A small supplier of teaching kits needs a palm-sized, four-wheeled skid-steer loader chassis that students drive over Wi-Fi. Technical colleges will use it to teach mobile-robot control on benches and smooth floors, indoors, dry, at 10 to 35 °C. It gets picked up, leaned on and dropped back on the bench many times a day, and staff repair it with a screwdriver and a soldering iron.

The colleges already own protected 16340 lithium-ion cells (34 to 36 mm long, up to 17 mm across) and their chargers. Fingers alone must change the cells. A switch must cut both drives even while a USB lead is plugged in, and that USB socket must stay within reach.

A lift arm may follow. Its 14 mm drive hub will enter each side in the rear third, 55 to 60 mm above the floor, and it will need supply for two small servos.

This is a cheap product. The maker is a small prototype workshop with a lathe, a mill, a laser cutter, a wood router, filament and resin printers and an electronics bench. It buys from hobby and industrial catalogues, and can send out sheet metal, castings and mouldings.

| Item | Target or limit |
|---|---|
| Volume | 50 a year |
| Length × width × height | at most 135 × 105 × 110 mm |
| Mass with cells | at most 300 g |
| Ground clearance | at least 8 mm |
| Speed on the flat | 0.1 to 0.2 m/s |
| Ramp, facing up or down | 15° without tipping |
| Hand on the middle of the top | 50 N down |
| Hand gripping the upper part | 20 N sideways |
| Edge of anything that opens | 20 N |
| Supply | two 16340 cells in series, 7.2 V |

# The design

**Hands are heavier than the robot**

Driving asks very little. At about 235 g the robot weighs 2.3 N, so one side carries 1.15 N. With a friction of 0.8 on 45 mm tyres, that side slips at 1.15 × 0.8 × 22.5 mm, or 0.02 N m. No turn on the spot can ask for more.

The hand sets the structure. I put the axles 54.5 mm apart. A push of 50 N, 10 mm ahead of their middle, puts 50 × 37.25 / 54.5 = 34 N on the front axle, or 17 N on each front wheel. That is about thirty times a wheel's share of the weight, and it must not reach a small gearbox.

**Two motors in 105 mm of width**

Each side needs its own drive. A 12 V, 100 rpm N20 gearmotor is cheap, 12 × 10 mm in section and 24 mm long. The reverse-polarity diode leaves 6.8 V of the cells' 7.2 V, which gives 57 rpm and 0.13 m/s. At that voltage I count on 0.05 N m rated and 0.18 N m stalled, against the 0.02 N m at which the tyres slip.

Two motors end to end on one axle would be the obvious layout. From a motor's face to the outside of its tyre, the pulley, bush and wheel take 36.2 mm. Two sides make 2 × (24 + 36.2) = 120 mm, which is too wide. Four motors fail in the same way. So one motor lies across each axle: the right side is driven at the rear, the left side at the front. The left drive is the right one turned half round, so the parts are common.

The second wheel of each side has to be coupled. With one intermediate gear in line with the axles, the largest of the three is at least 27 mm across. Over a 2 mm floor that leaves 22.5 − 13.6 − 2 = 6.9 mm of clearance, below the 8 mm asked. Smaller gears mean five a side and three more shafts. A toothed belt needs two pulleys. I take a T5-160 belt, 4 mm wide, of polyurethane with steel cords, on 10-tooth pulleys inside the side plates.

The way round the pulleys is 2 × 54.5 + 50 = 159 mm, so the belt goes on 1 mm slack. A printed shoe then presses on its upper run, clamped by one screw in a slot. The shoe's face has a 15 mm radius, the least that this belt may be bent backward.

**Keeping the hand off the gearbox**

A wheel straight on the motor's shaft would save an axle. Its middle would stand almost 10 mm outside the gearbox's front plate, and the plates are about 8 mm apart. The 17 N would become nearly 40 N on a brass plate 1 mm thick. I don't accept that.

Each wheel gets a stub axle of 303 stainless steel, 5.95 mm across, in a bought bronze bush with a 6 mm bore, 8 mm long. Bending at the bush's mouth is 17 N × 7.15 mm = 122 N mm. On a section of 19 mm³ round the screw hole that is about 6 MPa. A collar outside and an E-clip inside hold the axle both ways. The axles are turned, then milled square at both ends. Rim and pulley slip onto the squares, and one M3 screw holds each wheel.

The drive pulley joins the axle's square to the motor's D-shaft. The motor has 0.25 mm of play all round in its pocket, under a screwed-down bridge, so it hangs on the pulley and gives torque only.

The price is a short plastic flat. At stall, 0.18 N m on a 1.1 mm lever is 160 N on some 4 mm of edge, which may bruise it. Slipping tyres prevent that, except when someone pins the robot down or leans on it, so the drive pulley needs a metal hub before release.

**Cells that fingers can reach**

Low in the belly would be the best place for mass. With a longer and wider chassis the cells would fit there, but under the carrier board. Every change would mean turning the robot over and opening a hatch in the floor that ties the drives together.

I stand the cells upright in the outside of a rear cover, where fingers can pull them out. They sit 33 mm behind the rear axle and cost tipping margin. A conical spring presses each cell's button into a cup 0.7 mm deep. At 2.7 N/mm, a 34 mm cell gets 2.7 N and a 36 mm one 8 N.

The cover hinges on two screws, to open the compartment with the supply plug. Two fingers, 2.3 mm thick and about 19 mm long, snap 1 mm deep into the side plates. Their strain is 1.5 × 2.3 × 1 / 19² = 1 %, about a quarter of PETG's yield strain. At 60° two stays meet lugs 18.5 to 23 mm from the hinge. A pull of 20 N at the edge, 55.5 mm out, makes 20 × 55.5 / (2 × 20.75) = 27 N a side there.

**One body, printed**

Fifty a year won't pay for a mould. Folded sheet would need four bearing bosses, two motor cradles and four board posts added to it. A filament printer makes them all in one PETG body, belly down. End walls lean 40° from upright and bosses run down to the bed, so it needs no support. Only the four bush seats need accuracy, and they are reamed to 7.97 mm for a press fit.

The cab is PLA for stiffness, printed on its roof, so that its level lattice bars become 6 mm bridges. The pillars behind and before the lattice are deeper inside, against a gripping hand. The front stays open for the switch and the USB socket. Rims, pulleys, shoes and motor locks are PETG prints, each laid so that its socket stands upright or its layers follow the load.

**Wiring and the stop**

An etched carrier board takes a bought ESP32 board, a dual H-bridge, a 5 V step-down module, a fuse, two diodes and the switch. The fuse and the diodes are soldered flat under its front end. They are at most 2.2 mm high, which leaves 1.3 mm over the motor lock. Both motors stalled on full cells draw 2 × 8.4 / 16 = 1.05 A, within the 1.5 A fuse and the cells' 1.6 A. A diode keeps USB power off the drive rail, so the switch stops the wheels with USB connected. The board has holes for two headers for the later servos; with both motors stalled, the fuse leaves 0.45 A for them and the controller.

A USB plug is some 8 mm thick and 11 mm wide. Over a knob on the robot's middle line, whose top is 4.6 mm below the plug's middle, it would leave a finger 4.6 − 4 = 0.6 mm. So the switch stands 11.5 mm to the right. Its 3 mm knob begins 10 − 5.5 = 4.5 mm beside the plug, and a push toward the rear stops both drives. The front right board screw sits 5 mm from the middle to make room.

Motor leads run under the board, kept off the belts by guards. Supply leads have a loop of slack for the cover, and clips keep them from flexing at the solder. The supply plug doesn't fit a motor's socket. The two motor plugs are alike, so a first drive must show that they aren't swapped.

**Putting it together**

Bushes go in first. Motor, pulleys and slack belt are joined on the bench and lowered in as a set. Axles enter from outside and are clipped from below; then come shoes, locks, board, cover and cab. The wheels go on last, before only the cells, because they cover the hinge, shoe and front cab screws. Each comes off again by one screw.

**Check against the brief**

- Size: met, 119.5 × 94 × 96.8 mm against 135 × 105 × 110 mm, cells included and cover shut.
- Mass: about 235 g by estimate; to be weighed against 300 g.
- Clearance: met, 11 mm against 8 mm.
- Speed: 0.13 m/s by calculation at 7.2 V; to be tested under load.
- Ramp: I estimate tipping at about 24°; to be tested facing uphill.
- 50 N on top: the axles hold, at 6 MPa against a yield of some 200 MPa; cab, body, rims and hollow tyres are to be tested, also with daily drops. The roof's front edge lies 10 mm ahead of the front axle, so a hard push there tips the robot; the roof must be set back, or the buyer asked.
- 20 N sideways: to be tested. The cab wall laps the sill by only 1 mm, so the screws matter.
- 20 N on the open cover: 27 N on 14 mm² of each stop is 2 MPa; the stays and hinge lugs are to be tested.
- Cells and supply: met for size and voltage, with 17.5 mm seats, springs for 34 to 36 mm, and 2 × 3.6 = 7.2 V. A hard drop may throw a cell out of its shallow cup, which must then be deepened; that and the change by fingers alone are to be tested.
- Switch and USB: the socket is in reach through the open front, and the switch cuts both drives with USB connected. The knob stands beside the plug, not under it. A fingertip has 18.8 − 5.5 = 13.3 mm between the plug and the cab's front pillar, and 15.5 − 5.5 = 10 mm down at the knob. That is too narrow for an ordinary adult fingertip, some 15 mm across. Once pushed to the rear, the knob stands only 0.9 mm ahead of the ESP32 board's edge, so no finger gets behind it: to switch on again, it must be dragged forward from on top. So the switch needs a knob that reaches out through the open front; then working it both ways with a plug in is to be tested.
- Lift: the 14.5 mm openings, 57.7 mm up, and the holes for the servo headers are there; stalled servos can overload the shared fuse, so software must keep arm and drives from working together, which is to be tested. The cover's stays sweep past the openings, so a hub that reaches inside the plates would stop the cover from opening fully: the stays must be reshaped, or the buyer asked for the hub's depth.
- Rooms at 10 to 35 °C: PLA softens first, near 55 °C; the cab's heat over running boards is to be measured.
- Repair: screws, clips and solder suit the staff's two tools; changing a pressed bush is to be worked out.
- Cost at 50 a year: not costed; to be added up before release.

design.py (build123d, millimetres) builds the pieces and their assembly, and ends with product, the parts list, where each made piece names the folder of its shop programs. Its other words: bodies: what moves as one, the first standing still; joins: how the copies of a body hold; joints: a tree, each at 0 in the pose drawn; after: joints that move first; holds_by: the pair that keeps a setting, or hand, or load; flexible: thin and springy; stops: copies that meet at the end of a range; couples: gears, screws, belts and cables; rolls: how it runs on the floor; cables: drawn only; order: each copy with the way it comes from, and how far; show: about six seconds of the product at work; along: threaded on before the wire is fixed; limbs: a latch, tab or flap that bends as part of its piece; yearly: how many are made in a year; spec: the ratings, loads, sizes and flows of such a product; drives: what moves each axis. Part 1 of 2:

FILE: design.py
"""A printed, Wi-Fi controlled skid-steer chassis with a cell holder in its rear cover. x forward, y left, z up."""
import math

from build123d import *


# Running gear
WHEELBASE, TYRE_D, TYRE_W, TRACK = 54.5, 45, 18.5, 75.5
AXLE_X, AXLE_Z = WHEELBASE / 2, TYRE_D / 2
WHEEL_OUT, WHEEL_IN = (TRACK + TYRE_W) / 2, (TRACK - TYRE_W) / 2
LUGS, TREAD_DEPTH, GROOVE_W, WAVE, WAVE_LENGTH, TIE_W = 21, 1.5, 2.7, 1.3, 17, 1
SIDEWALL_R, CROWN_DROP, SHOULDER = 20, 0.5, 2.2
BEAD_W, CARCASS = 2.5, 2  # walls of the hollow tyre
RIM_D, RIM_LIP_D, RIM_STEP, DISH_D = 30, 26.4, 0.8, 21.8
DISH_FLOOR_D, DISH_DEPTH, WELL_D, HUB_D = 19, 12.5, 25, 11
BEAD_RIB, TYRE_BORE = 1, 29.2  # the tyre is stretched 3 % onto its rim
IDLER_TREAD_TURN = 4

# Stub axles, each in a flanged bush of the side plate
AXLE_D, COLLAR_D, COLLAR_T, AXLE_CHAMFER, END_PLAY = 5.95, 8, 1, 0.6, 0.2
SQUARE, SQUARE_PLAY, RIM_SQUARE_L, SHAFT_ROOM_D, SHAFT_ROOM_L = 5, 0.1, 5, 3.3, 4.2
BUSH_BORE, BUSH_D, BUSH_L, FLANGE_D, FLANGE_T, BUSH_SEAT = 6, 8, 8, 10, 1, 7.97
BOSS_D, BOSS_NOSE_D, TYRE_GAP = 17, 11, 0.4
CLIP_GROOVE_D, CLIP_D, CLIP_T, CLIP_GROOVE_W, CLIP_SLOT_W, CLIP_SLOT_DEPTH = 5, 11, 0.7, 0.75, 12, 1.6  # DIN 6799 E-clip
WHEEL_SCREW_D, WHEEL_SCREW_PITCH, WHEEL_SCREW_L, WASHER_D, WASHER_T = 3, 0.5, 6, 7, 0.5  # M3
TAP_DRILL, TAP_L, TAP_DRILL_L = 2.5, 7, 8.5

# Toothed belts, T5 with cords, inside the side plates
BELT_PITCH, BELT_TEETH, PULLEY_TEETH, BELT_W, BELT_BACK, BELT_TOOTH = 5, 32, 10, 4, 1, 1.2
PULLEY_D, PULLEY_GROOVE, TOOTH_TIP, GROOVE_FLOOR, FLANK_ANGLE = 15, 1.5, 1.7, 1.9, 20
PULLEY_HUB_D, SOCKET_DEPTH, LANE_PAD = 8, 3.7, 0.5
# A belt is 1 longer than the way round its pulleys, so that it goes on slack; the shoe takes up 0.5 to 1.6
SHOE_X, SHOE_Z, SHOE_R, SHOE_W, SHOE_H, SHOE_L, SHOE_GUIDE, SHOE_TRAVEL = -9, 29.3, 15, 10, 6, 6.5, 0.8, 2.5

# N20 gearmotor: 12 x 10 section, 3 mm D-shaft 10 long with a flat of 8
# It hangs on its pulley, and its pocket takes only the torque: the play keeps wheel and belt loads off the gearbox.
MOTOR_W, MOTOR_H, MOTOR_L, GEARBOX_L, MOTOR_PLAY = 12, 10, 24, 9, 0.25
SHAFT_D, SHAFT_FLAT, SHAFT_L, SHAFT_ROUND, SHAFT_PLAY = 3, 2.5, 10, 2, 0.1
TAG_X, TAG_L, TAG_ROOM, GUARD_T = 4, 1.6, 3.3, 1
LOCK_W, LOCK_T, LOCK_CROWN, LOCK_SCREW_X, LOCK_Y, LOCK_SEAT = 9, 2, 3, 10.8, 3.5, 25

# Body
HALF_W, WALL = 24, 3
INNER = HALF_W - WALL
BELLY, FLOOR, STEP_H = 11, 2, 11
TAIL_X, TAIL_LOW, TAIL_HIGH, TAIL_RAKE = -51.5, 30, 66, 40
SHOULDER_AT, PEAK_AT = (-41.7, 78), (-27, 83.7)
TOWER_X, TOWER_Z = -16, 82.5
SILL_REAR, SILL_FRONT = (-12, 47.8), (48.3, 43.5)
NOSE_X, NOSE_HIGH, NOSE_LOW = 50.5, 35, 23
ARM_HOLE_AT, ARM_HOLE_D = (-36.7, 57.7), 14.5
SPARE_HOLES, SPARE_D = [(-13.2, 38.7), (3.8, 33.7)], 2.4
CAB_PIVOT, CAB_PIVOT_SINK_D, CAB_PIVOT_SINK = (-27.8, 80.4), 6.4, 1.2
CAB_SCREW, HINGE = (39.8, 39.5), (-47, 31.5)
LANE, MOTOR_FACE = 16.1, 10.8  # distances from the middle
CRADLE_WALL, HINGE_BOSS, HINGE_R, COVER_OPENS = 2, 1.5, 3, 60
STOP_ANGLE, STOP_R, STOP_H, STOP_T, STOP_REACH = 24, 23, 4.5, 4, 3.5  # the open cover's stop
RIB_W, NOTCH_Y, NOTCH_W, NOTCH_H = 21, -1.5, 4.5, 5  # rib under the carrier board, and its notch for the leads
GAP, LEAD_IN = 0.3, 0.5  # room between printed pieces, and the chamfer that guides them in

# Cab
CAB_HALF, CAB_WALL, ROOF_Z, ROOF_T, ROOF_HALF, ROOF_FRONT, ROOF_R = 22, 2, 96.8, 2.6, 23, 37.7, 4
CAB_BACK_X, CAB_BACK_FOOT, CAB_FRONT_X, CAB_RAKE = -23.4, (-25, 84.3), 44.8, 12
LUG_IN, LUG_R, BUTTRESS_RAKE, BUTTRESS_LAP, EAVE_CHAMFER = 16.2, 3.3, 59, 3, 0.8
SILL_PLAY, TAB_IN, TAB_R, TAB_TOP, PAD_H = 0.2, 15.5, 3, 50, 0.25
PILLAR_FOOT, PILLAR_DEPTH, CORNER_W, CORNER_BAR, CORNER_DEPTH = 6, 4, 1.2, 1.4, 3.2
LATTICE_AT, LATTICE_COUNT, COLUMN_PITCH, ROW_PITCH = (-11.6, 93), 6, 7.7, 7.6
OPENING_W, OPENING_H, LAST_ROW_H = 6, 5.8, 4.2
PIT_X, PITS, PIT_PITCH, PIT_SIZE, SEAM_Z, SEAM_W = -21, 9, 4.6, (1.2, 1.8, 0.6), 88, 0.6

# Rear cover and cells
COVER_X, COVER_T, COVER_KNEE, COVER_RIDGE, COVER_TIP = -52.5, 2, 67, (-41.7, 78.7), (-25.5, 82.7)
COVER_HALF, TONGUE_HALF, TONGUE_FROM = INNER - GAP, LUG_IN - 0.5, CAB_PIVOT[0] - LUG_R - 0.1
CELL_D, CELL_L, CELL_X, CELL_Y, SEAT_D = 16.6, 36, -60.7, 9.6, 17.5  # seats for 16340 cells, 17 x 36 at most
BUTTON_D, BUTTON_H, SLEEVE = 5, 1, 0.2
HOLDER_HALF, HOLDER_X, LIP_X, LIP_T, CONTACT_ROOM = 18.3, -55, -61.5, 2, 2
LEDGE_X, LEDGE_Z, LEDGE_HALF, FOOT_H = -64.5, 34.1, 13, 4
BLEND_R, LIP_R = 4, 1.2
CATCH_AT, CATCH_T, CATCH_H, CATCH_ROOT, CATCH_DEPTH, CATCH_BEND = (-27, 70), 2.3, 9, -46, 1, 3.2
CATCH_RELIEF, CATCH_ROOT_R = 3, 2.5
STUD_TIP_D, STUD_HOLD, STUD_LEAD, STUD_PLAY = 2.4, 45, 30, 0.15
CELL_Z, LIP_Z = LEDGE_Z + CONTACT_ROOM, LEDGE_Z + CELL_L + 2 * CONTACT_ROOM
CONTACT_T, CONTACT_W, CONTACT_H, CONTACT_PRESS, CONTACT_GRIP, BARB = 0.4, 8, 1.2, 0.3, 0.06, 0.2
CUP_D, CUP_DEPTH, CUP_FLANK, RAMP_W, RAMP_DROP, RAMP_ANGLE = 5.2, 0.7, 60, 3, 1.5, 40
COIL_X, COIL_WIRE, COIL_BASE_R, COIL_TOP_R, COIL_TURNS = 3.2, 0.6, 3.6, 1.5, 3
PLUS_Z, MINUS_Z = CONTACT_ROOM - CONTACT_T, -CONTACT_T  # the contacts' backs, from the ledge or lip
RAIL_T, RAIL_H, CHEEK_L, CHEEK_H = 1.1, 2.4, 1.7, 3.7
SLOT_END, SLOT_RIB_H, TAB_W, TAB_L, EYE_D, WINDOW_W = -49, 6.5, 2.4, 10, 1.2, 6
EYE_X = SLOT_END + TAB_L - TAB_W / 2
HINGE_LUG_IN, HINGE_LUG_H, STAY_H, STAY_GAP = 14, 12, 17.5, 0.7
SUPPLY_LEAD_D, MOTOR_LEAD_D, GRIP_X, GRIP_Z, GRIP_W, GRIP_H, GRIP_MOUTH = 1.4, 1.1, -47, 57, 5, 4, 1

# Carrier board and what stands on it
BOARD_REAR, BOARD_FRONT, BOARD_W, BOARD_T, BOARD_Z, BOARD_R = -36, 45.5, 38, 1.6, 34, 2
BOARD_TOP = BOARD_Z + BOARD_T
BOARD_HOLES, BOARD_HOLE_D, POST_D = [(-17, -12.5), (-17, 12.5), (40, -5), (40, 12.5)], 2.9, 6.5  # the front right one makes room for the switch
PITCH, PIN, PIN_HOLE, PIN_TAIL, SOCKET_JAW = 2.54, 0.64, 1, 2.8, 0.6  # 0.1 inch headers
ESP_X, ESP_PINS, ESP_ROWS, SOCKET_H = 8.3, 15, 25.4, 8.5
BRIDGE_X, BRIDGE_PINS, BRIDGE_ROWS = -2, 6, 15.24
BUCK_X, SERVO_X, SERVO_Y = 11, (-25.8, -22.2), 8.4
PLUG_X, PLUG_Y = -31.5, {"supply": -9.5, "left": -1.5, "right": 5.5}
# Keyed two-pole plugs: JST XH for the cells, and the smaller JST PH for the motors
XH = {"pitch": 2.5, "pin": 0.64, "hole": 1, "offset": 0.5, "socket": (5.75, 7.4, 7), "mated": 9.8}
PH = {"pitch": 2, "pin": 0.5, "hole": 0.75, "offset": 0.55, "socket": (4.5, 5.9, 6), "mated": 8}
PLUG_KIND, SHROUD, SOCKET_FLOOR, PLUG_PLAY = {"supply": XH, "left": PH, "right": PH}, 0.6, 1.8, 0.05
SWITCH_X, SWITCH_Y, SWITCH_PITCH, SWITCH_HOLE, SWITCH_H, SWITCH_THROW, KNOB_H = 39, -11.5, 4.7, 1.5, 6.4, 2.2, 3  # beside the USB plug
DIODE_AT, FUSE_AT = [(36, 0.3), (36, 3.8)], (36, 7.3)  # under the board

# Self-tapping screws: diameter, pilot hole, clearance hole
SMALL, SMALL_PILOT, SMALL_CLEAR = 2.2, 1.8, 2.6
CAB_SCREW_L, PIVOT_SCREW_L, HINGE_SCREW_L = 8, 6.5, 10
LARGE, LARGE_PILOT, LARGE_CLEAR, LARGE_L = 2.6, 2.25, 3, 8

LOW = (Align.CENTER, Align.CENTER, Align.MIN)
HIGH = (Align.CENTER, Align.CENTER, Align.MAX)
DISH_FLOOR = WHEEL_OUT - DISH_DEPTH
FLAT_R = SHAFT_FLAT - SHAFT_D / 2
PITCH_R = PULLEY_TEETH * BELT_PITCH / (2 * math.pi)

# Along an axle, as distances from the robot's middle
PULLEY_IN, PULLEY_OUT = LANE + GAP, INNER - GAP
AXLE_IN = PULLEY_OUT - SOCKET_DEPTH + GAP
BUSH_IN = INNER + CLIP_SLOT_DEPTH
BUSH_OUT = BUSH_IN + BUSH_L
CLIP_OUT, COLLAR_IN = BUSH_IN - END_PLAY, BUSH_OUT + END_PLAY
HUB_IN = COLLAR_IN + COLLAR_T
AXLE_OUT = HUB_IN + RIM_SQUARE_L

# The cells' ends on ledge and lip, the right cell's first; z points into the cell
FLIP = Rot(180, 0, 0)
PLUS_SEATS = [Pos(CELL_X, -CELL_Y, LEDGE_Z), Pos(CELL_X, CELL_Y, LIP_Z) * FLIP]
MINUS_SEATS = [Pos(CELL_X, -CELL_Y, LIP_Z) * FLIP, Pos(CELL_X, CELL_Y, LEDGE_Z)]


def tan(degrees):
    return math.tan(math.radians(degrees))


def side(y):
    """The upright plane y to the right of the middle; its sketches are in x and z, and extrude outward."""
    return Plane.XZ.offset(y)


def along(a, b, x):
    """The point of the line a to b at x."""
    return x, a[1] + (b[1] - a[1]) * (x - a[0]) / (b[0] - a[0])


def polar(centre, r, degrees):
    return centre[0] + r * math.cos(math.radians(degrees)), centre[1] + r * math.sin(math.radians(degrees))


def row(count, pitch=PITCH):
    return [(k - (count - 1) / 2) * pitch for k in range(count)]


def outline(*points):
    """A face through the points, whichever way round they run."""
    points = [Vector(p) for p in points]
    area = sum(a.cross(b).Z for a, b in zip(points, points[1:] + points[:1]))
    with BuildSketch() as face:
        Polygon(*(points if area > 0 else points[::-1]), align=None)
    return face.sketch


def teardrop(d, way=1):
    """A circle with a 45 degree point, which prints lying without support."""
    r = d / 2
    with BuildSketch() as face:
        Circle(r)
        add(outline((0, 0), (r / 2**0.5, way * r / 2**0.5), (0, way * r * 2**0.5), (-r / 2**0.5, way * r / 2**0.5)))
    return face.sketch


TAIL_FOOT = (TAIL_X + (TAIL_LOW - BELLY) * tan(TAIL_RAKE), BELLY)
NOSE = [(NOSE_X - (NOSE_LOW - BELLY) * tan(TAIL_RAKE), BELLY), (NOSE_X, NOSE_LOW), (NOSE_X, NOSE_HIGH), SILL_FRONT]
PLATE = [(TAIL_X, TAIL_LOW), TAIL_FOOT, *NOSE, SILL_REAR, (TOWER_X, TOWER_Z), (PEAK_AT[0] + 2.5, TOWER_Z), PEAK_AT, SHOULDER_AT, (TAIL_X, TAIL_HIGH)]


def motor_cradle():
    """The right motor's cradle at the rear axle. Its end walls guide both belts and pulleys."""
    pocket_w, pocket_l = MOTOR_W + 2 * MOTOR_PLAY, MOTOR_L + 2 * MOTOR_PLAY
    guard_top = AXLE_Z + PULLEY_D / 2 + BELT_BACK
    with BuildPart() as cradle:
        with BuildSketch(Plane.XY.offset(BELLY)):
            with Locations((-AXLE_X, 0)):
                Rectangle(pocket_w + 2 * CRADLE_WALL, 2 * LANE)
            with Locations((-AXLE_X, -LOCK_Y)):
                SlotCenterToCenter(2 * LOCK_SCREW_X, POST_D)
        extrude(amount=LOCK_SEAT - BELLY)
        # A guard between the motor's leads and the other side's belt
        with Locations((-AXLE_X, LANE, LOCK_SEAT)):
            Box(pocket_w + 2 * CRADLE_WALL, GUARD_T + CRADLE_WALL, guard_top - LOCK_SEAT, align=(Align.CENTER, Align.MAX, Align.MIN))
        with Locations((-AXLE_X, MOTOR_L / 2 - MOTOR_FACE, AXLE_Z - MOTOR_H / 2 - MOTOR_PLAY)):
            Box(pocket_w, pocket_l, MOTOR_H, align=LOW, mode=Mode.SUBTRACT)
        with BuildSketch(side(MOTOR_FACE + MOTOR_PLAY)):
            with Locations((-AXLE_X, LOCK_SEAT)):
                Trapezoid(pocket_w + 2 * LEAD_IN, 2 * LEAD_IN, 45, rotation=180, align=(Align.CENTER, Align.MIN))
        extrude(amount=-MOTOR_L + LEAD_IN, mode=Mode.SUBTRACT)
        # Room for the solder tags, over a lip that holds the motor endwise
        with Locations((-AXLE_X, 0, AXLE_Z - TAG_ROOM)):
            Box(pocket_w, LANE - GUARD_T, guard_top, align=(Align.CENTER, Align.MIN, Align.MIN), mode=Mode.SUBTRACT)
        # Fork for the drive pulley's hub
        with BuildSketch(side(MOTOR_FACE)):
            with Locations((-AXLE_X, AXLE_Z + MOTOR_H / 2)):
                SlotCenterToCenter(MOTOR_H, PULLEY_HUB_D + 2 * LEAD_IN, rotation=90)
        extrude(amount=LANE - MOTOR_FACE, mode=Mode.SUBTRACT)
        with Locations(*[(-AXLE_X + x, -LOCK_Y, LOCK_SEAT) for x in row(2, 2 * LOCK_SCREW_X)]):
            CounterSinkHole(LARGE_PILOT / 2, LARGE / 2, LARGE_L - 1, 90)
    return cradle.part


def about_hinge(degrees):
    """A frame on the cover's hinge whose x points that far above forward."""
    return Pos(HINGE[0], 0, HINGE[1]) * Rot(0, -degrees, 0)


def catch_stud(play=0.0):
    """The right catch's stud: steep toward the tail, where it holds, and gentle toward the front, where it leads in."""
    high = GAP + CATCH_DEPTH
    hold, lead = high / tan(STUD_HOLD), high / tan(STUD_LEAD)
    opening = 90 + math.degrees(math.atan2(CATCH_AT[1] - HINGE[1], CATCH_AT[0] - HINGE[0]))
    with BuildPart() as stud:
        with BuildSketch(side(COVER_HALF + play)):
            with Locations(CATCH_AT):
                Circle((STUD_TIP_D + hold + lead) / 2)
        with BuildSketch(side(COVER_HALF + play + high)):
            with Locations(polar(CATCH_AT, (lead - hold) / 2, opening)):
                Circle(STUD_TIP_D / 2)
        loft()
    return stud.part


def make_body():
    hull = outline((TAIL_X - 10 * tan(TAIL_RAKE), TAIL_LOW + 10), TAIL_FOOT, *NOSE, along(NOSE[-2], SILL_FRONT, SILL_FRONT[0] - 2))
    wall_end = (HINGE[0] - (HINGE[1] - BELLY) / tan(COVER_OPENS + 10), BELLY)
    cradle = motor_cradle()
    with BuildPart() as body:
        with PolarLocations(0, 2):
            add(cradle)
            # The lane's floor carries belt and pulleys near their axes until the axles are in
            with Locations((0, LANE, BELLY)):
                Box(WHEELBASE + PULLEY_D, INNER - LANE, FLOOR + LANE_PAD, align=(Align.CENTER, Align.MIN, Align.MIN))
            # A step ties each cradle to its sloping end wall
            with Locations((AXLE_X + MOTOR_W / 2 + CRADLE_WALL, 0, BELLY)):
                Box(AXLE_X, 2 * LANE, STEP_H, align=(Align.MIN, Align.CENTER, Align.MIN))
        # Posts for the carrier board, and a rib under its middle with a notch for the left motor's leads
        with Locations(*[(x, y, BELLY) for x, y in BOARD_HOLES]):
            Cylinder(POST_D / 2, BOARD_Z - BELLY, align=LOW)
        with Locations((BRIDGE_X, 0, BELLY)):
            Box(CRADLE_WALL, RIB_W, BOARD_Z - BELLY, align=LOW)
        with Locations((BRIDGE_X, NOTCH_Y, BOARD_Z)):
            Box(CRADLE_WALL, NOTCH_W, NOTCH_H, align=HIGH, mode=Mode.SUBTRACT)
        with Locations(*[(x, y, BOARD_Z) for x, y in BOARD_HOLES]):
            CounterSinkHole(LARGE_PILOT / 2, LARGE / 2, LARGE_L, 90)
        with BuildSketch(side(0)):
            add(hull)
        extrude(amount=INNER, both=True, mode=Mode.INTERSECT)
        # Floor and end walls; the rear wall ends clear of the open cover
        with BuildSketch(side(0)):
            add(hull)
            offset(amount=-FLOOR, kind=Kind.INTERSECTION, mode=Mode.SUBTRACT)
            add(outline(wall_end, HINGE, (0, HINGE[1]), (0, SILL_FRONT[1]), (NOSE_X, SILL_FRONT[1]), (NOSE_X, BELLY)), mode=Mode.INTERSECT)
            with Locations(HINGE):
                Circle(HINGE_R + GAP, mode=Mode.SUBTRACT)
        extrude(amount=INNER, both=True)
        add(plate := side_plate())
        add(mirror(plate, Plane.XZ, mode=Mode.PRIVATE))
    return body.part


def side_plate():
    """The body's right wall, from the tail's tower down to the sill."""
    axles, boss_face = [(x, AXLE_Z) for x in row(2, WHEELBASE)], WHEEL_IN - TYRE_GAP
    nose, dimple = BUSH_OUT - FLANGE_T - boss_face, catch_stud(STUD_PLAY)
    with BuildPart() as plate:
        with BuildSketch(side(INNER)) as shape:
            add(outline(*PLATE))
            fillet(shape.vertices().sort_by_distance((TOWER_X, TOWER_Z, 0))[0], 1)
        extrude(amount=WALL)
        chamfer(plate.faces().sort_by(Axis.Y)[0].edges(), GAP)
        # Bosses behind the wheels carry the bushes
        with BuildSketch(side(INNER)):
            with Locations(*axles):
                add(teardrop(BOSS_D))
                Rectangle(BOSS_D, AXLE_Z - BELLY, align=(Align.CENTER, Align.MAX))
        extrude(amount=boss_face - INNER)
        with Locations(*[side(boss_face).location * Pos(at) for at in axles]):
            Cone(BOSS_NOSE_D / 2 + nose, BOSS_NOSE_D / 2, nose, align=LOW)
        # Lug that stops the open cover's stay
        with BuildSketch(Plane.XY.moved(about_hinge(STOP_ANGLE + COVER_OPENS))):
            add(outline((STOP_R, -INNER), (STOP_R, STOP_REACH - INNER), (STOP_R - STOP_H, STOP_REACH - INNER), (STOP_R - STOP_H - STOP_REACH, -INNER)))
        extrude(amount=STOP_T)
        with BuildSketch(side(INNER)):
            with Locations(HINGE):
                add(teardrop(2 * (HINGE_R - GAP), -1))
        extrude(amount=-HINGE_BOSS)
        with BuildSketch(side(0)):
            with Locations(CAB_PIVOT, CAB_SCREW):
                Circle(SMALL_CLEAR / 2)
            with Locations(HINGE):
                Circle(SMALL_PILOT / 2)
        extrude(amount=WHEEL_IN, mode=Mode.SUBTRACT)
        # Openings for the lift arms' drive and fittings
        for d, places in ((ARM_HOLE_D, [ARM_HOLE_AT]), (SPARE_D, SPARE_HOLES)):
            with Locations(*[side(HALF_W).location * Pos(at) for at in places]):
                CounterSinkHole(d / 2, d / 2 + GAP, WALL, 90)
        # Reamed seats for the bushes, and slots that let the E-clips in from below
        with Locations(*[side(boss_face + nose).location * Pos(at) for at in axles]):
            CounterSinkHole(BUSH_SEAT / 2, BUSH_SEAT / 2 + GAP, BUSH_L, 90)
        with BuildSketch(side(INNER)):
            with Locations(*axles):
                add(teardrop(CLIP_SLOT_W))
                Rectangle(CLIP_SLOT_W, AXLE_Z, align=(Align.CENTER, Align.MAX))
        extrude(amount=CLIP_SLOT_DEPTH, mode=Mode.SUBTRACT)
        # Guide and screw slot for the belt shoe, behind the rear tyre
        with BuildSketch(side(INNER)):
            with Locations((SHOE_X, SHOE_Z)):
                Rectangle(SHOE_W + 2 * GAP, SHOE_H + SHOE_TRAVEL + GAP)
        extrude(amount=SHOE_GUIDE, mode=Mode.SUBTRACT)
        with BuildSketch(side(INNER)):
            with Locations((SHOE_X, SHOE_Z)):
                SlotCenterToCenter(SHOE_TRAVEL, LARGE_CLEAR, rotation=90)
        extrude(amount=WALL, mode=Mode.SUBTRACT)
        with BuildSketch(side(HALF_W)):
            with Locations(CAB_PIVOT):
                Circle(CAB_PIVOT_SINK_D / 2)
        extrude(amount=-CAB_PIVOT_SINK, mode=Mode.SUBTRACT)
        # Dimple for the rear cover's catch
        add(dimple, mode=Mode.SUBTRACT)
    return plate.part


def make_cab():
    rake, eave_z, foot = tan(CAB_RAKE), ROOF_Z - ROOF_T, CAB_BACK_FOOT
    sill = [(x, z + SILL_PLAY) for x, z in (SILL_REAR, SILL_FRONT)]
    sill_rear, sill_front, wall_in = along(*sill, SILL_REAR[0] + GAP), along(*sill, CAB_FRONT_X), CAB_HALF - CAB_WALL
    eave_x = CAB_FRONT_X - (eave_z - sill_front[1]) * rake
    with BuildPart() as cab:
        # Roof
        with BuildSketch(Plane.XY.offset(eave_z)) as plan:
            with Locations((CAB_BACK_X, 0)):
                Rectangle(ROOF_FRONT - CAB_BACK_X, 2 * ROOF_HALF, align=(Align.MIN, Align.CENTER))
            fillet(plan.vertices().group_by(Axis.X)[-1], ROOF_R)
        extrude(amount=ROOF_T)
        chamfer(cab.faces().sort_by(Axis.Z)[0].edges().filter_by(lambda e: e.center().X > CAB_BACK_X + 1), EAVE_CHAMFER)
        # Side wall, notched round the body's tower, with its lattice raked like the front pillar
        with BuildSketch(side(wall_in)):
            add(outline((CAB_BACK_X, eave_z), foot, (CAB_BACK_X, TOWER_Z + GAP), (TOWER_X + GAP, TOWER_Z + GAP), sill_rear, sill_front, (eave_x, eave_z)))
            for k in range(LATTICE_COUNT):
                high, drop = OPENING_H if k < LATTICE_COUNT - 1 else LAST_ROW_H, k * ROW_PITCH
                with Locations(*[(LATTICE_AT[0] + i * COLUMN_PITCH + drop * rake, LATTICE_AT[1] - drop) for i in range(LATTICE_COUNT)]):
                    add(outline((0, 0), (OPENING_W, 0), (OPENING_W + high * rake, -high), (high * rake, -high)), mode=Mode.SUBTRACT)
        extrude(amount=CAB_WALL)
        # Against a hand's grip, the pillars behind and before the lattice are deeper inside
        with BuildSketch(side(wall_in)):
            add(outline((TOWER_X + GAP, eave_z), (TOWER_X + GAP, TOWER_Z + GAP), sill_rear, along(*sill, sill_rear[0] + PILLAR_FOOT), (LATTICE_AT[0] - LEAD_IN, eave_z)))
        extrude(amount=-PILLAR_DEPTH)
        with BuildSketch(Plane.XY.offset(eave_z)):
            with Locations((eave_x, -CAB_HALF)):
                add(outline((0, 0), (CORNER_W, CAB_WALL / 2), (CORNER_W, CORNER_DEPTH), (-LEAD_IN, CORNER_DEPTH), (-CORNER_BAR, CAB_WALL), (-CORNER_BAR, CAB_WALL / 2)))
        extrude(amount=math.hypot(CAB_FRONT_X - eave_x, eave_z - sill_front[1]), dir=(rake, 0, -1))
        # Rear wall
        with BuildSketch(side(0)):
            add(outline((CAB_BACK_X, ROOF_Z), (CAB_BACK_X, eave_z), foot, (foot[0] + CAB_WALL, foot[1]), (CAB_BACK_X + CAB_WALL, eave_z), (CAB_BACK_X + CAB_WALL, ROOF_Z)))
        extrude(amount=ROOF_HALF)
        # Buttress with the lug for the rear screw
        with BuildSketch(side(LUG_IN)):
            with Locations(CAB_PIVOT):
                Circle(LUG_R)
            top, front = eave_z - 0.5, CAB_BACK_X + BUTTRESS_LAP
            add(outline((CAB_BACK_X, top), polar(CAB_PIVOT, LUG_R, 90 + BUTTRESS_RAKE), polar(CAB_PIVOT, LUG_R, -45), (front, foot[1]), (front, top)))
        extrude(amount=INNER - GAP - LUG_IN)
        # Tab inside the sill for the front screw
        with BuildSketch(Plane.YZ.offset(CAB_SCREW[0])):
            add(outline((GAP - INNER, CAB_SCREW[1]), (-TAB_IN, CAB_SCREW[1]), (-TAB_IN, TAB_TOP - wall_in + TAB_IN), (-wall_in, TAB_TOP), (GAP - INNER, TAB_TOP)))
        extrude(amount=TAB_R, both=True)
        with BuildSketch(side(TAB_IN)):
            with Locations(CAB_SCREW):
                Circle(TAB_R)
        extrude(amount=INNER - GAP - TAB_IN)
        # Pads that the screws draw the side plate against
        with Locations(*[side(INNER - GAP).location * Pos(at) for at in (CAB_PIVOT, CAB_SCREW)]):
            Cone(TAB_R - 0.1, TAB_R - 0.1 - PAD_H, PAD_H, align=LOW)
        with BuildSketch(side(TAB_IN)):
            with Locations(CAB_PIVOT, CAB_SCREW):
                Circle(SMALL_PILOT / 2)
        extrude(amount=INNER - TAB_IN, mode=Mode.SUBTRACT)
        # The eave runs out toward the rear wall
        with BuildSketch(side(ROOF_HALF)):
            add(outline((CAB_BACK_X + CAB_WALL, eave_z), (CAB_BACK_X + 8, ROOF_Z), (CAB_BACK_X + CAB_WALL, ROOF_Z)))
        extrude(amount=-0.5, mode=Mode.SUBTRACT)
        # Seam across the rear wall, between the buttresses
        with BuildSketch(side(0)):
            with Locations((foot[0] + (CAB_BACK_X - foot[0]) * (SEAM_Z - foot[1]) / (eave_z - foot[1]), SEAM_Z)):
                Rectangle(SEAM_W, SEAM_W, rotation=45)
        extrude(amount=LUG_IN, mode=Mode.SUBTRACT)
        split(bisect_by=Plane.XZ)
        mirror(about=Plane.XZ)
        # Row of pits along the roof's rear edge
        with Locations(*[(PIT_X, y, ROOF_Z) for y in row(PITS, PIT_PITCH)]):
            Box(*PIT_SIZE, align=HIGH, mode=Mode.SUBTRACT)
    return cab.part


def make_rear_cover():
    inside_x, bottom, top = HINGE[0] - HINGE_R, HINGE[1], LIP_Z + LIP_T
    knee, knee_in, ridge_in = (COVER_X, COVER_KNEE), (inside_x, COVER_KNEE - 0.3), (COVER_RIDGE[0] + COVER_T / 2, COVER_RIDGE[1] - 0.9 * COVER_T)
    slope_x = COVER_X + (top - COVER_KNEE) * (COVER_RIDGE[0] - COVER_X) / (COVER_RIDGE[1] - COVER_KNEE)
    lug_out, stay_out, stay_low = INNER - HINGE_BOSS - GAP, INNER - STOP_REACH - GAP, BOARD_TOP + STAY_GAP
    stud, fittings, slots = catch_stud(), cell_fittings(), contact_slots()
    with BuildPart() as cover:
        # The shell follows the side plates; its tongue passes between the cab's buttresses
        with BuildSketch(side(0)) as shell:
            add(outline((COVER_X, bottom), knee, COVER_RIDGE, COVER_TIP, (COVER_TIP[0], COVER_TIP[1] - COVER_T), ridge_in, knee_in, (inside_x, bottom)))
            fillet([shell.vertices().sort_by_distance((*at, 0))[0] for at in (knee, COVER_RIDGE)], BLEND_R)
        extrude(amount=COVER_HALF)
        with Locations((TONGUE_FROM, -TONGUE_HALF, COVER_KNEE)):
            Box(20, 10, 20, align=(Align.MIN, Align.MAX, Align.MIN), mode=Mode.SUBTRACT)
        # A springy finger, whose stud snaps into a dimple of the side plate. Its top edge falls to a round relief at the root
        with BuildSketch(side(COVER_HALF)) as finger:
            with Locations(CATCH_AT):
                Circle(CATCH_H / 2)
            low, high = CATCH_AT[1] - CATCH_H / 2, CATCH_AT[1] + CATCH_H / 2
            root = along(knee_in[::-1], ridge_in[::-1], high - CATCH_RELIEF)[::-1]
            add(outline((COVER_X + 1, low), (CATCH_AT[0], low), (CATCH_AT[0], high), root, ridge_in, (COVER_RIDGE[0], ridge_in[1])))
            fillet(finger.vertices().sort_by_distance((*root, 0))[0], CATCH_ROOT_R)
        extrude(amount=-CATCH_T)
        add(stud)
        # Cell holder with its lip, ledge, foot and divider
        with BuildSketch(side(0)):
            add(outline((LIP_X, top), (LIP_X, LIP_Z), (HOLDER_X, LIP_Z), (HOLDER_X, bottom), (inside_x, bottom), (inside_x, COVER_KNEE + 1), (slope_x + 1, top - 1), (slope_x, top)))
        extrude(amount=HOLDER_HALF)
        fillet(cover.edges().filter_by(Axis.X).sort_by_distance((HOLDER_X, -HOLDER_HALF, top))[0], LIP_R)
        # The lip blends into the slope
        with BuildSketch(side(0)) as blend:
            add(outline((slope_x - 2, top), (slope_x, top), along(knee, COVER_RIDGE, slope_x + 1.3), (slope_x + 1, top - 1), (slope_x - 2, top - 1)))
            fillet(blend.vertices().sort_by_distance((slope_x, top, 0))[0], BLEND_R)
        extrude(amount=HOLDER_HALF - LIP_R)
        with BuildSketch(Plane.XY.offset(bottom)):
            add(outline((COVER_X, 0), (LEDGE_X, 0), (LEDGE_X, -LEDGE_HALF), (COVER_X, -HOLDER_HALF)))
        extrude(amount=LEDGE_Z - bottom)
        with BuildSketch(Plane.XY.offset(bottom)):
            add(outline((COVER_X, 0), (HOLDER_X - 1, 0), (HOLDER_X - 1, -HOLDER_HALF), (COVER_X, -COVER_HALF)))
        extrude(amount=FOOT_H)
        with Locations((COVER_X, 0, LEDGE_Z)):
            Box(COVER_X - LIP_X - 2, CELL_Y / 2, LIP_Z - LEDGE_Z, align=(Align.MAX, Align.MAX, Align.MIN))
        with Locations((CELL_X, -CELL_Y, LEDGE_Z)):
            Cylinder(SEAT_D / 2, LIP_Z - LEDGE_Z, align=LOW, mode=Mode.SUBTRACT)
        # Hinge lug, and a rib that deepens the lower contact's slot
        with BuildSketch(side(HINGE_LUG_IN)):
            with Locations(HINGE):
                Circle(HINGE_R)
            add(outline((inside_x, bottom), HINGE, polar(HINGE, HINGE_R, 20), (inside_x, bottom + HINGE_LUG_H)))
            with Locations(HINGE):
                Circle(SMALL_CLEAR / 2, mode=Mode.SUBTRACT)
        extrude(amount=lug_out - HINGE_LUG_IN)
        with Locations((inside_x, 0, bottom)):
            Box(SLOT_END + 1 - inside_x, HINGE_LUG_IN, SLOT_RIB_H, align=(Align.MIN, Align.MAX, Align.MIN))
        # A stay runs forward over the carrier board. Its tooth meets the side plate's lug 21 from the hinge: 20 N on the open cover's tip is 27 N a side
        tooth_in, tooth_out = (polar(HINGE, r, STOP_ANGLE) for r in (STOP_R - STOP_H, STOP_R))
        with BuildSketch(side(HINGE_LUG_IN)):
            add(outline(polar(HINGE, HINGE_R, 20), (BOARD_REAR - 2, stay_low), (tooth_out[0], stay_low), polar(tooth_out, 2, 90), (inside_x, bottom + STAY_H), (inside_x, bottom + HINGE_R)))
        extrude(amount=stay_out - HINGE_LUG_IN)
        with BuildSketch(side(stay_out)):
            add(outline((tooth_in[0], stay_low), (tooth_out[0], stay_low), tooth_out, tooth_in))
        extrude(amount=COVER_HALF - stay_out)
        # A clip grips the supply lead, so that it doesn't flex at its solder joint
        with BuildSketch(Plane.XY.offset(GRIP_Z)):
            with Locations((GRIP_X, -CELL_Y)):
                Rectangle(2 * (GRIP_X - inside_x), GRIP_W)
                Circle(SUPPLY_LEAD_D / 2, mode=Mode.SUBTRACT)
                Rectangle(GRIP_W, GRIP_MOUTH, align=(Align.MIN, Align.CENTER), mode=Mode.SUBTRACT)
        extrude(amount=GRIP_H)
        mirror(about=Plane.XZ)
        for fitting, slot, seats in zip(fittings, slots, (PLUS_SEATS, MINUS_SEATS)):
            with Locations(*seats):
                add(fitting)
                add(slot, mode=Mode.SUBTRACT)
    return cover.part


def cell_fittings():
    """In a cell's seat: the pad and rails that carry the plus contact, and the cheek that keeps the minus end from sliding out sideways."""
    wall_x, wall_y = HOLDER_X - CELL_X, HOLDER_HALF - CELL_Y
    with BuildPart() as pad:
        with Locations((SEAT_D / 2, 0, 0)):
            Box(CELL_X + SEAT_D / 2 - LIP_X, CONTACT_W, PLUS_Z, align=(Align.MAX, Align.CENTER, Align.MIN))
            Box(SEAT_D / 2 - 1, CONTACT_W + 2 * (RAIL_T + 0.1), RAIL_H, align=(Align.MAX, Align.CENTER, Align.MIN))
    with BuildPart() as cheek:
        with BuildSketch(side(0)):
            add(outline((wall_x, 0), (wall_x - CHEEK_L, 0), (wall_x - CHEEK_L, CHEEK_H), (wall_x, CHEEK_H + CHEEK_L)))
        extrude(amount=-wall_y)
        Cylinder(SEAT_D / 2, CELL_L, mode=Mode.SUBTRACT)
    return pad.part, cheek.part


def contact_slots():
    """For each contact: its bed, the slot that grips it, and a straight way through the wall for its tab, which ends in the open."""
    mouth, end, flat = SEAT_D / 2 - 1, SLOT_END - CELL_X, (Align.MIN, Align.CENTER, Align.MIN)
    slots = []
    for z in (PLUS_Z, MINUS_Z):
        with BuildPart() as slot:
            with Locations((-mouth, 0, z)):
                Box(2 * mouth, CONTACT_W + 0.2, CONTACT_H, align=flat)
                Box(mouth + end, CONTACT_W - CONTACT_GRIP, CONTACT_H, align=flat)
            with Locations((end, 0, z)):
                Box(TAB_L, TAB_W + 2 * GAP, CONTACT_H, align=flat)
            with Locations((end + COVER_T, 0, z)):
                Box(TAB_L, WINDOW_W, WINDOW_W, align=flat)
        slots.append(slot.part)
    return slots


def tooth(tip_x, tip_w, root_x):
    """A T5 tooth or groove that points along x."""
    root_w = tip_w + 2 * abs(tip_x - root_x) * tan(FLANK_ANGLE)
    return outline((root_x, root_w / 2), (tip_x, tip_w / 2), (tip_x, -tip_w / 2), (root_x, -root_w / 2))


def make_rim():
    """About z, which is the distance from the robot's middle."""
    r, seat_in, seat_out = RIM_D / 2, WHEEL_IN + BEAD_W, WHEEL_OUT - BEAD_W
    rib, well, recess = r + BEAD_RIB, WELL_D / 2, COLLAR_D / 2 + TYRE_GAP
    with BuildPart() as rim:
        with BuildSketch(Plane.XZ):
            add(outline(
                (0, HUB_IN), (recess, HUB_IN), (recess + HUB_IN - WHEEL_IN, WHEEL_IN),
                (r - GAP, WHEEL_IN), (r, WHEEL_IN + GAP), (r, seat_in), (rib, seat_in + BEAD_RIB), (rib, seat_in + 1.6), (well, seat_in + 2.6),
                (well, seat_out - 1.6 - rib + well), (rib, seat_out - 1.6), (rib, seat_out - BEAD_RIB), (r, seat_out), (r, WHEEL_OUT - GAP), (r - GAP, WHEEL_OUT),
                (RIM_LIP_D / 2, WHEEL_OUT), (RIM_LIP_D / 2 - GAP, WHEEL_OUT - RIM_STEP), (DISH_D / 2 + 0.5, WHEEL_OUT - RIM_STEP), (DISH_D / 2, WHEEL_OUT - RIM_STEP - 0.5),
                (DISH_FLOOR_D / 2, DISH_FLOOR), (HUB_D / 2 + 1, DISH_FLOOR), (HUB_D / 2, DISH_FLOOR + 1), (HUB_D / 2, AXLE_OUT), (0, AXLE_OUT)))
        revolve(axis=Axis.Z)
        # The hub sits on the axle's square, between its collar and the wheel screw's washer
        with Locations((0, 0, HUB_IN)):
            add(square_socket(RIM_SQUARE_L), mode=Mode.SUBTRACT)
    return rim.part


def square_socket(depth):
    """Room for an axle's square end, with its lead-in at z = 0."""
    with BuildPart() as socket:
        with BuildSketch():
            Rectangle(SQUARE + SQUARE_PLAY, SQUARE + SQUARE_PLAY)
        extrude(amount=depth)
        with BuildSketch():
            Rectangle(SQUARE + SQUARE_PLAY + 2 * LEAD_IN, SQUARE + SQUARE_PLAY + 2 * LEAD_IN)
        extrude(amount=LEAD_IN, taper=45)
    return socket.part


def d_section(play=0.0):
    """The N20 motor's D-shaft, flat downward."""
    with BuildSketch() as face:
        Circle((SHAFT_D + play) / 2)
        with Locations((0, -FLAT_R - play / 2)):
            Rectangle(SHAFT_D, SHAFT_D, align=(Align.CENTER, Align.MAX), mode=Mode.SUBTRACT)
    return face.sketch


def pulley_blank(socket_depth):
    """Ten teeth of T5 round a socket for the axle."""
    with BuildPart() as pulley:
        with Locations((0, 0, PULLEY_IN)):
            Cylinder(PULLEY_D / 2, PULLEY_OUT - PULLEY_IN, align=LOW)
        chamfer(pulley.edges().filter_by(GeomType.CIRCLE), GAP)
        with BuildSketch(Plane.XY.offset(PULLEY_IN)):
            with PolarLocations(PULLEY_D / 2, PULLEY_TEETH, 90):
                add(tooth(-PULLEY_GROOVE, GROOVE_FLOOR, 0.5))
        extrude(amount=PULLEY_OUT - PULLEY_IN, mode=Mode.SUBTRACT)
        with Locations(Pos(0, 0, PULLEY_OUT) * FLIP):
            add(square_socket(socket_depth), mode=Mode.SUBTRACT)
    return pulley.part


def make_idler_pulley():
    return pulley_blank(PULLEY_OUT - PULLEY_IN)


def make_drive_pulley():
    blank, hub_end = pulley_blank(SOCKET_DEPTH), MOTOR_FACE + SHAFT_ROUND
    with BuildPart() as pulley:
        add(blank)
        # The hub slips onto the N20 motor's 3 mm D-shaft. The flat carries the torque; its shoulder and the axle's end shut the pulley in
        with Locations((0, 0, hub_end)):
            Cylinder(PULLEY_HUB_D / 2, PULLEY_IN - hub_end, align=LOW)
        with BuildSketch(Plane.XY.offset(hub_end)):
            add(d_section(SHAFT_PLAY))
        extrude(amount=SHAFT_L, mode=Mode.SUBTRACT)
        chamfer(pulley.faces().sort_by(Axis.Z)[0].edges(), GAP)
    return pulley.part


def make_axle():
    """About z, which is the distance from the robot's middle. The E-clip and the collar hold it in its bush both ways."""
    r, c, groove_in = AXLE_D / 2, AXLE_CHAMFER, CLIP_OUT - CLIP_GROOVE_W
    with BuildPart() as axle:
        with BuildSketch(Plane.XZ):
            add(outline((0, AXLE_IN), (r - c, AXLE_IN), (r, AXLE_IN + c), (r, groove_in), (CLIP_GROOVE_D / 2, groove_in), (CLIP_GROOVE_D / 2, CLIP_OUT), (r, CLIP_OUT),
                        (r, COLLAR_IN), (COLLAR_D / 2, COLLAR_IN), (COLLAR_D / 2, HUB_IN), (r, HUB_IN), (r, AXLE_OUT - c), (r - c, AXLE_OUT), (0, AXLE_OUT)))
        revolve(axis=Axis.Z)
        # Squares for the pulley and the rim
        for start, length in ((AXLE_IN, SOCKET_DEPTH), (HUB_IN, RIM_SQUARE_L)):
            with BuildSketch(Plane.XY.offset(start)):
                Circle(COLLAR_D / 2)
                Rectangle(SQUARE, SQUARE, mode=Mode.SUBTRACT)
            extrude(amount=length, mode=Mode.SUBTRACT)
        # Room for the tip of a motor's shaft, and the thread for the wheel screw
        with Locations(Pos(0, 0, AXLE_IN) * FLIP):
            Hole(SHAFT_ROOM_D / 2, SHAFT_ROOM_L)
        with Locations((0, 0, AXLE_OUT)):
            Hole(TAP_DRILL / 2, TAP_DRILL_L)
            Hole(WHEEL_SCREW_D / 2, TAP_L)
    return axle.part


def make_belt_shoe():
    """Presses the belt's upper run down, at the least radius that a T5 belt may be bent backward; about its screw."""
    with BuildPart() as shoe:
        with BuildSketch() as shape:
            with Locations((0, SHOE_R - SHOE_H / 2)):
                Circle(SHOE_R)
            Rectangle(SHOE_W, SHOE_H, mode=Mode.INTERSECT)
            fillet(shape.vertices().group_by(Axis.Y)[-1], 1)
        extrude(amount=-SHOE_L)
        chamfer(shoe.faces().filter_by(Axis.Z).edges(), GAP)
        CounterSinkHole(LARGE_PILOT / 2, LARGE / 2, SHOE_L, 90)
    return shoe.part


def make_motor_lock():
    """A bridge that shuts the gearmotor in its pocket, about the motor's axis."""
    ear_z, pocket_w = LOCK_SEAT - AXLE_Z, MOTOR_W + 2 * MOTOR_PLAY
    with BuildPart() as lock:
        with BuildSketch(side(0)) as hat:
            with Locations((0, ear_z)):
                Rectangle(2 * LOCK_SCREW_X + POST_D, LOCK_T, align=(Align.CENTER, Align.MIN))
                Rectangle(pocket_w + 2 * LOCK_T, MOTOR_H / 2 + LOCK_CROWN - ear_z, align=(Align.CENTER, Align.MIN))
            fillet(hat.vertices().group_by(Axis.Y)[-1], 1)
            Rectangle(pocket_w, MOTOR_H + 2 * MOTOR_PLAY, mode=Mode.SUBTRACT)
        extrude(amount=LOCK_W / 2, both=True)
        with Locations(*[(x, 0, ear_z + LOCK_T) for x in row(2, 2 * LOCK_SCREW_X)]):
            Hole(LARGE_CLEAR / 2)
    return lock.part


# Pins on the carrier board, by part
ESP_AT = [(ESP_X + x, y) for y in row(2, ESP_ROWS) for x in row(ESP_PINS)]
BRIDGE_AT = [(BRIDGE_X + x, y) for x in row(2, BRIDGE_ROWS) for y in row(BRIDGE_PINS, -PITCH)]
BUCK_AT = [(BUCK_X, y) for y in row(3)]
SERVO_AT = [[(x, SERVO_Y + y) for y in row(3)] for x in SERVO_X]
PLUG_AT = {name: [(PLUG_X, y + dy) for dy in row(2, PLUG_KIND[name]["pitch"])] for name, y in PLUG_Y.items()}
SWITCH_AT = [(SWITCH_X + x, SWITCH_Y) for x in row(3, SWITCH_PITCH)]


def make_carrier_board():
    drills = [(BOARD_HOLE_D, BOARD_HOLES), (PIN_HOLE, ESP_AT + BRIDGE_AT + BUCK_AT + sum(SERVO_AT, [])), (SWITCH_HOLE, SWITCH_AT),
              *[(PLUG_KIND[name]["hole"], pins) for name, pins in PLUG_AT.items()]]
    with BuildPart() as board:
        with BuildSketch():
            with Locations(((BOARD_REAR + BOARD_FRONT) / 2, 0)):
                RectangleRounded(BOARD_FRONT - BOARD_REAR, BOARD_W, BOARD_R)
            for d, places in drills:
                with Locations(*places):
                    Circle(d / 2, mode=Mode.SUBTRACT)
        extrude(amount=BOARD_T)
    return board.part


# Bought parts
def tyre_ring(sunk=0.0):
    """The tyre without grooves, or with sunk, the carcass under them."""
    r, half = TYRE_D / 2 - sunk, TYRE_W / 2
    edge, bore, mouth = r - CROWN_DROP, TYRE_BORE / 2, RIM_D / 2 + 0.2
    with BuildPart() as ring:
        with BuildSketch(Plane.XZ):
            with BuildLine():
                Polyline((SIDEWALL_R - sunk / 3, half), (mouth, half), (bore, half - 1), (bore, 1 - half), (mouth, -half), (SIDEWALL_R - sunk / 3, -half))
                crown = ThreePointArc((edge, SHOULDER - half), (r, 0), (edge, half - SHOULDER))
                TangentArc(crown @ 1, (SIDEWALL_R - sunk / 3, half), tangent=crown % 1)
                TangentArc(crown @ 0, (SIDEWALL_R - sunk / 3, -half), tangent=-(crown % 0))
            make_face()
        revolve(axis=Axis.Z)
    return ring.part


def tread_groove():
    """One S-shaped groove across the tread at +x, with the tie bar that crosses it left standing."""
    stations = row(13, (TYRE_W + 2) / 12)
    flank = lambda shift: [(shift + WAVE * math.sin(2 * math.pi * z / WAVE_LENGTH), z) for z in stations]
    carcass = tyre_ring(TREAD_DEPTH)
    with BuildPart() as groove:
        with BuildSketch(Plane.YZ.offset(SIDEWALL_R - 2)):
            with BuildLine():
                a, b = Spline(flank(-GROOVE_W / 2)), Spline(flank(GROOVE_W / 2))
                Line(a @ 0, b @ 0)
                Line(a @ 1, b @ 1)
            make_face()
        extrude(amount=TYRE_D / 2 - SIDEWALL_R + 3, dir=(1, 0, 0))
        add(carcass, mode=Mode.SUBTRACT)
        Cylinder(TYRE_D / 2 - TREAD_DEPTH / 3, TIE_W, mode=Mode.SUBTRACT)
    return groove.part


def tyre_hollow():
    with BuildPart() as hollow:
        with BuildSketch(Plane.XZ) as room:
            Rectangle(TYRE_D / 2 - TREAD_DEPTH - CARCASS, TYRE_W - 2 * BEAD_W, align=(Align.MIN, Align.CENTER))
            fillet(room.vertices().group_by(Axis.X)[-1], 2.5)
        revolve(axis=Axis.Z)
    return hollow.part


def make_tyre():
    """A hollow tyre for model trucks, sold by its size."""
    ring, groove, hollow = tyre_ring(), tread_groove(), tyre_hollow()
    with BuildPart() as tyre:
        add(ring)
        with PolarLocations(0, LUGS):
            add(groove, mode=Mode.SUBTRACT)
        add(hollow, mode=Mode.SUBTRACT)
    return tyre.part


def belt_line(r):
    """The belt's way at r from the pulleys' axes, in x and z: along the floor, round the front pulley, under the shoe and round the rear pulley."""
    rear, front, shoe = (-AXLE_X, AXLE_Z), (AXLE_X, AXLE_Z), (SHOE_X, SHOE_Z - SHOE_H / 2 + SHOE_R)
    reach = PULLEY_D / 2 + BELT_BACK + SHOE_R
    leaves, meets = (math.degrees(math.atan2(shoe[1] - z, shoe[0] - x) + way * math.acos(reach / math.dist(shoe, (x, z)))) for (x, z), way in ((front, -1), (rear, 1)))
    with BuildLine() as line:
        Line(polar(rear, r, -90), polar(front, r, -90))
        ThreePointArc(polar(front, r, -90), polar(front, r, 0), polar(front, r, leaves))
        Line(polar(front, r, leaves), polar(shoe, r - reach, leaves))
        ThreePointArc(polar(shoe, r - reach, leaves), polar(shoe, r - reach, 90), polar(shoe, r - reach, meets))
        Line(polar(shoe, r - reach, meets), polar(rear, r, meets))
        ThreePointArc(polar(rear, r, meets), polar(rear, r, 180), polar(rear, r, -90))
    return line.wire()


def make_belt():
    """T5-160 with steel cords, as it lies under its shoe."""
    back, land, cords = (belt_line(r) for r in (PULLEY_D / 2 + BELT_BACK, PULLEY_D / 2, PITCH_R))
    teeth = [Location(cords @ (k / BELT_TEETH), math.degrees(math.atan2(way.Y, way.X)) + 90) for k in range(BELT_TEETH) for way in [cords % (k / BELT_TEETH)]]
    with BuildPart() as belt:
        with BuildSketch():
            add(Face(back))
            add(Face(land), mode=Mode.SUBTRACT)
            with Locations(*teeth):
                add(tooth(PITCH_R - PULLEY_D / 2 + BELT_TOOTH, TOOTH_TIP, 0))
        extrude(amount=BELT_W / 2, both=True)
    return belt.part


def make_axle_bush():
    """Oil-filled sintered bronze, its flange on z = 0."""
    with BuildPart() as bush:
        Cylinder(BUSH_D / 2, BUSH_L - FLANGE_T, align=HIGH)
        chamfer(bush.edges().sort_by(Axis.Z)[0], GAP)
        Cylinder(FLANGE_D / 2, FLANGE_T, align=LOW)
        with Locations((0, 0, FLANGE_T)):
            CounterSinkHole(BUSH_BORE / 2, BUSH_BORE / 2 + GAP, BUSH_L, 90)
    return bush.part


def make_axle_clip():
    with BuildPart() as clip:
        with BuildSketch():
            Circle(CLIP_D / 2)
            Circle(CLIP_GROOVE_D / 2, mode=Mode.SUBTRACT)
            Rectangle(CLIP_D, 0.82 * CLIP_GROOVE_D, align=(Align.MIN, Align.CENTER), mode=Mode.SUBTRACT)
        extrude(amount=CLIP_T)
    return clip.part


def make_gearmotor():
    """N20 gearmotor without its output shaft; the gearbox's face is z = 0."""
    with BuildPart() as motor:
        with BuildSketch(Plane.XY.offset(-GEARBOX_L)):
            Circle(MOTOR_W / 2)
            Rectangle(MOTOR_W, MOTOR_H, mode=Mode.INTERSECT)
        extrude(amount=GEARBOX_L - MOTOR_L)
        for z in (0, -3.6, 1 - GEARBOX_L):
            with BuildSketch(Plane.XY.offset(z)):
                RectangleRounded(MOTOR_W, MOTOR_H, 0.6)
            extrude(amount=-1)
        with Locations((4.5, 3.5), (-4.5, -3.5)):
            Cylinder(1, GEARBOX_L, align=HIGH)
        with Locations((0, 0), (-2.6, 2), (2.6, -2)):
            Cylinder(2.4, GEARBOX_L, align=HIGH)
        Cylinder(2, 0.7, align=LOW)
        with Locations((0, 0, -MOTOR_L)):
            Cylinder(2, 0.8, align=HIGH)
            with Locations(*[(x, 0) for x in row(2, 2 * TAG_X)]):
                Box(1.5, 0.4, TAG_L, align=HIGH)
        with Locations((0, 0, -3)):
            Cylinder(SHAFT_D / 2 + 0.02, 4, align=LOW, mode=Mode.SUBTRACT)
    return motor.part


def make_gearmotor_shaft():
    with BuildPart() as shaft:
        with BuildSketch(Plane.XY.offset(-3)):
            Circle(SHAFT_D / 2)
        extrude(amount=3 + SHAFT_ROUND)
        with BuildSketch():
            add(d_section())
        extrude(amount=SHAFT_L)
    return shaft.part

def make_cell():
    """Protected 16340 cell, minus end on z = 0."""
    with BuildPart() as cell:
        Cylinder(CELL_D / 2, CELL_L - BUTTON_H, align=LOW)
        fillet(cell.edges().filter_by(GeomType.CIRCLE), 0.9)
        # The sleeve sinks in at the protection board and at the can's crimp, and turns in over both ends
        with BuildSketch(Plane.XZ):
            with Locations((CELL_D / 2 + 0.8, 2.4), (CELL_D / 2 + 0.8, CELL_L - 4)):
                Circle(1)
        revolve(axis=Axis.Z, mode=Mode.SUBTRACT)
        with Locations((0, 0, 0), (0, 0, CELL_L - BUTTON_H - SLEEVE)):
            Cylinder(5.8, SLEEVE, align=LOW, mode=Mode.SUBTRACT)
        with Locations((0, 0, CELL_L)):
            Cylinder(BUTTON_D / 2, BUTTON_H + SLEEVE, align=HIGH)
    return cell.part


def contact_plate(centre):
    """A bought cell contact's plate, round about x = centre: a barbed channel and a long solder tab. It lies on z = 0, and the cell's axis is x = 0."""
    t, half, mouth, end = CONTACT_T, CONTACT_W / 2, SEAT_D / 2 - 1, SLOT_END - CELL_X
    with BuildPart() as plate:
        with BuildSketch():
            with Locations((centre, 0)):
                Circle(half)
                Rectangle(end - centre, CONTACT_W, align=(Align.MIN, Align.CENTER))
            for way in (-1, 1):
                add(outline((end, way * half), (end - 2, way * (half + BARB)), (end - 2, way * half)))
            with Locations((end, 0)):
                Rectangle(EYE_X - SLOT_END, TAB_W, align=(Align.MIN, Align.CENTER))
            with Locations((EYE_X - CELL_X, 0)):
                Circle(TAB_W / 2)
                Circle(EYE_D / 2, mode=Mode.SUBTRACT)
        extrude(amount=t)
        with Locations(*[(mouth, y) for y in row(2, CONTACT_W - t)]):
            Box(end - mouth, t, CONTACT_H, align=(Align.MIN, Align.CENTER, Align.MIN))
    return plate.part


def make_minus_contact():
    """A conical spring of 2.7 N/mm whose turns nest. It bears ahead of the cell's axis, and so tips the cell into its seat."""
    # The free gap is 32.8: a cell of 36 gets 8 N, and one of 34 gets 2.7 N. The spring is drawn pressed back to CONTACT_PRESS
    plate, low, high = contact_plate(COIL_X), CONTACT_T + COIL_WIRE / 3, CONTACT_ROOM + SLEEVE + CONTACT_PRESS - MINUS_Z - COIL_WIRE / 2
    steps = [k / (12 * COIL_TURNS) for k in range(12 * COIL_TURNS + 1)]
    with BuildPart() as contact:
        add(plate)
        with BuildLine():
            coil = Spline([(*polar((COIL_X, 0), COIL_BASE_R + f * (COIL_TOP_R - COIL_BASE_R), 360 * COIL_TURNS * f), low + (high - low) * min(1.2 * f, 1)) for f in steps])
        with BuildSketch(Plane(coil @ 0, z_dir=coil % 0)):
            Circle(COIL_WIRE / 2)
        sweep(path=coil)
    return contact.part


def make_plus_contact():
    """A fixed cup. The cell's button rides up the ramp and drops into it, and the spring at the other end keeps it there."""
    plate, t, rim_z = contact_plate(0), CONTACT_T, CONTACT_T + CUP_DEPTH
    rim_in = CUP_D / 2 + CUP_DEPTH / tan(CUP_FLANK)
    rim_out = rim_in + t
    tip = (-rim_out - RAMP_DROP / tan(RAMP_ANGLE), rim_z - RAMP_DROP)
    with BuildPart() as contact:
        add(plate)
        with BuildSketch(Plane.XZ):
            add(outline((CUP_D / 2, t), (rim_in, rim_z), (rim_out, rim_z), (CONTACT_W / 2 - 0.1, t)))
        revolve(axis=Axis.Z)
        with BuildSketch(side(0)):
            add(outline((-rim_in, rim_z), (-rim_out, rim_z), tip, (tip[0] + t, tip[1] - t / 2), (-rim_in, t)))
        extrude(amount=RAMP_W / 2, both=True)
    return contact.part


def make_socket_strip():
    with BuildPart() as strip:
        Box(ESP_PINS * PITCH + 0.4, PITCH, SOCKET_H, align=LOW)
        with GridLocations(PITCH, 0, ESP_PINS, 1):
            Box(PIN, PIN, PIN_TAIL, align=HIGH)
            with Locations((0, 0, SOCKET_H)):
                Box(SOCKET_JAW, SOCKET_JAW, 6.5, align=HIGH, mode=Mode.SUBTRACT)
    return strip.part


def make_esp32_board():
    """30-pin ESP32 DevKit, antenna toward -x and USB socket toward +x; its headers stand on z = 0."""
    rear, length, top = -24.3, 51.5, PITCH + BOARD_T
    with BuildPart() as esp:
        with BuildSketch(Plane.XY.offset(PITCH)):
            with Locations((rear + length / 2, 0)):
                RectangleRounded(length, 28.3, 2)
        extrude(amount=BOARD_T)
        with GridLocations(0, ESP_ROWS, 1, 2):
            Box(ESP_PINS * PITCH, PITCH, PITCH, align=LOW)
        with GridLocations(PITCH, ESP_ROWS, ESP_PINS, 2):
            with Locations((0, 0, top + 1)):
                Box(PIN, PIN, top + 7, align=HIGH)
        # Radio module, its shield, USB chip, regulator, two buttons, lamp and USB socket
        for x, y, size in ((-11.5, 0, (25.5, 18, 0.8)), (-8.2, 0, (17.6, 16, 3.1)), (15, 0, (5, 5, 1)), (8, 5, (3.5, 6.5, 1.7)), (23, 8, (4, 3, 2)), (23, -8, (4, 3, 2)), (4, -6, (0.8, 1.6, 0.7)), (25, 0, (5.6, 7.5, 2.8))):
            with Locations((x, y, top)):
                Box(*size, align=LOW)
        with Locations((25.8, 0, top + 0.4)):
            Box(4, 6.9, 1.9, align=LOW, mode=Mode.SUBTRACT)
    return esp.part


def make_bridge_module():
    """DRV8833 dual H-bridge on two headers, chip up. From -y, the row at -x is IN1, IN2, VCC, GND, IN3, IN4, and the row at +x is EEP, OUT1 to OUT4, ULT."""
    top = PITCH + BOARD_T
    with BuildPart() as bridge:
        with Locations((0, 0, PITCH)):
            Box(18.5, 16, BOARD_T, align=LOW)
        with GridLocations(BRIDGE_ROWS, 0, 2, 1):
            Box(PITCH, BRIDGE_PINS * PITCH, PITCH, align=LOW)
        with GridLocations(BRIDGE_ROWS, PITCH, 2, BRIDGE_PINS):
            with Locations((0, 0, top + 1)):
                Box(PIN, PIN, top + 1 + PIN_TAIL, align=HIGH)
        for x, y, size in ((0, 0, (4.4, 5, 1.1)), (-3.8, 0, (1.2, 2, 1.2)), (0, 5.5, (3.2, 1.6, 1.6)), (0, -5.5, (2, 1.2, 0.8))):
            with Locations((x, y, top)):
                Box(*size, align=LOW)
    return bridge.part
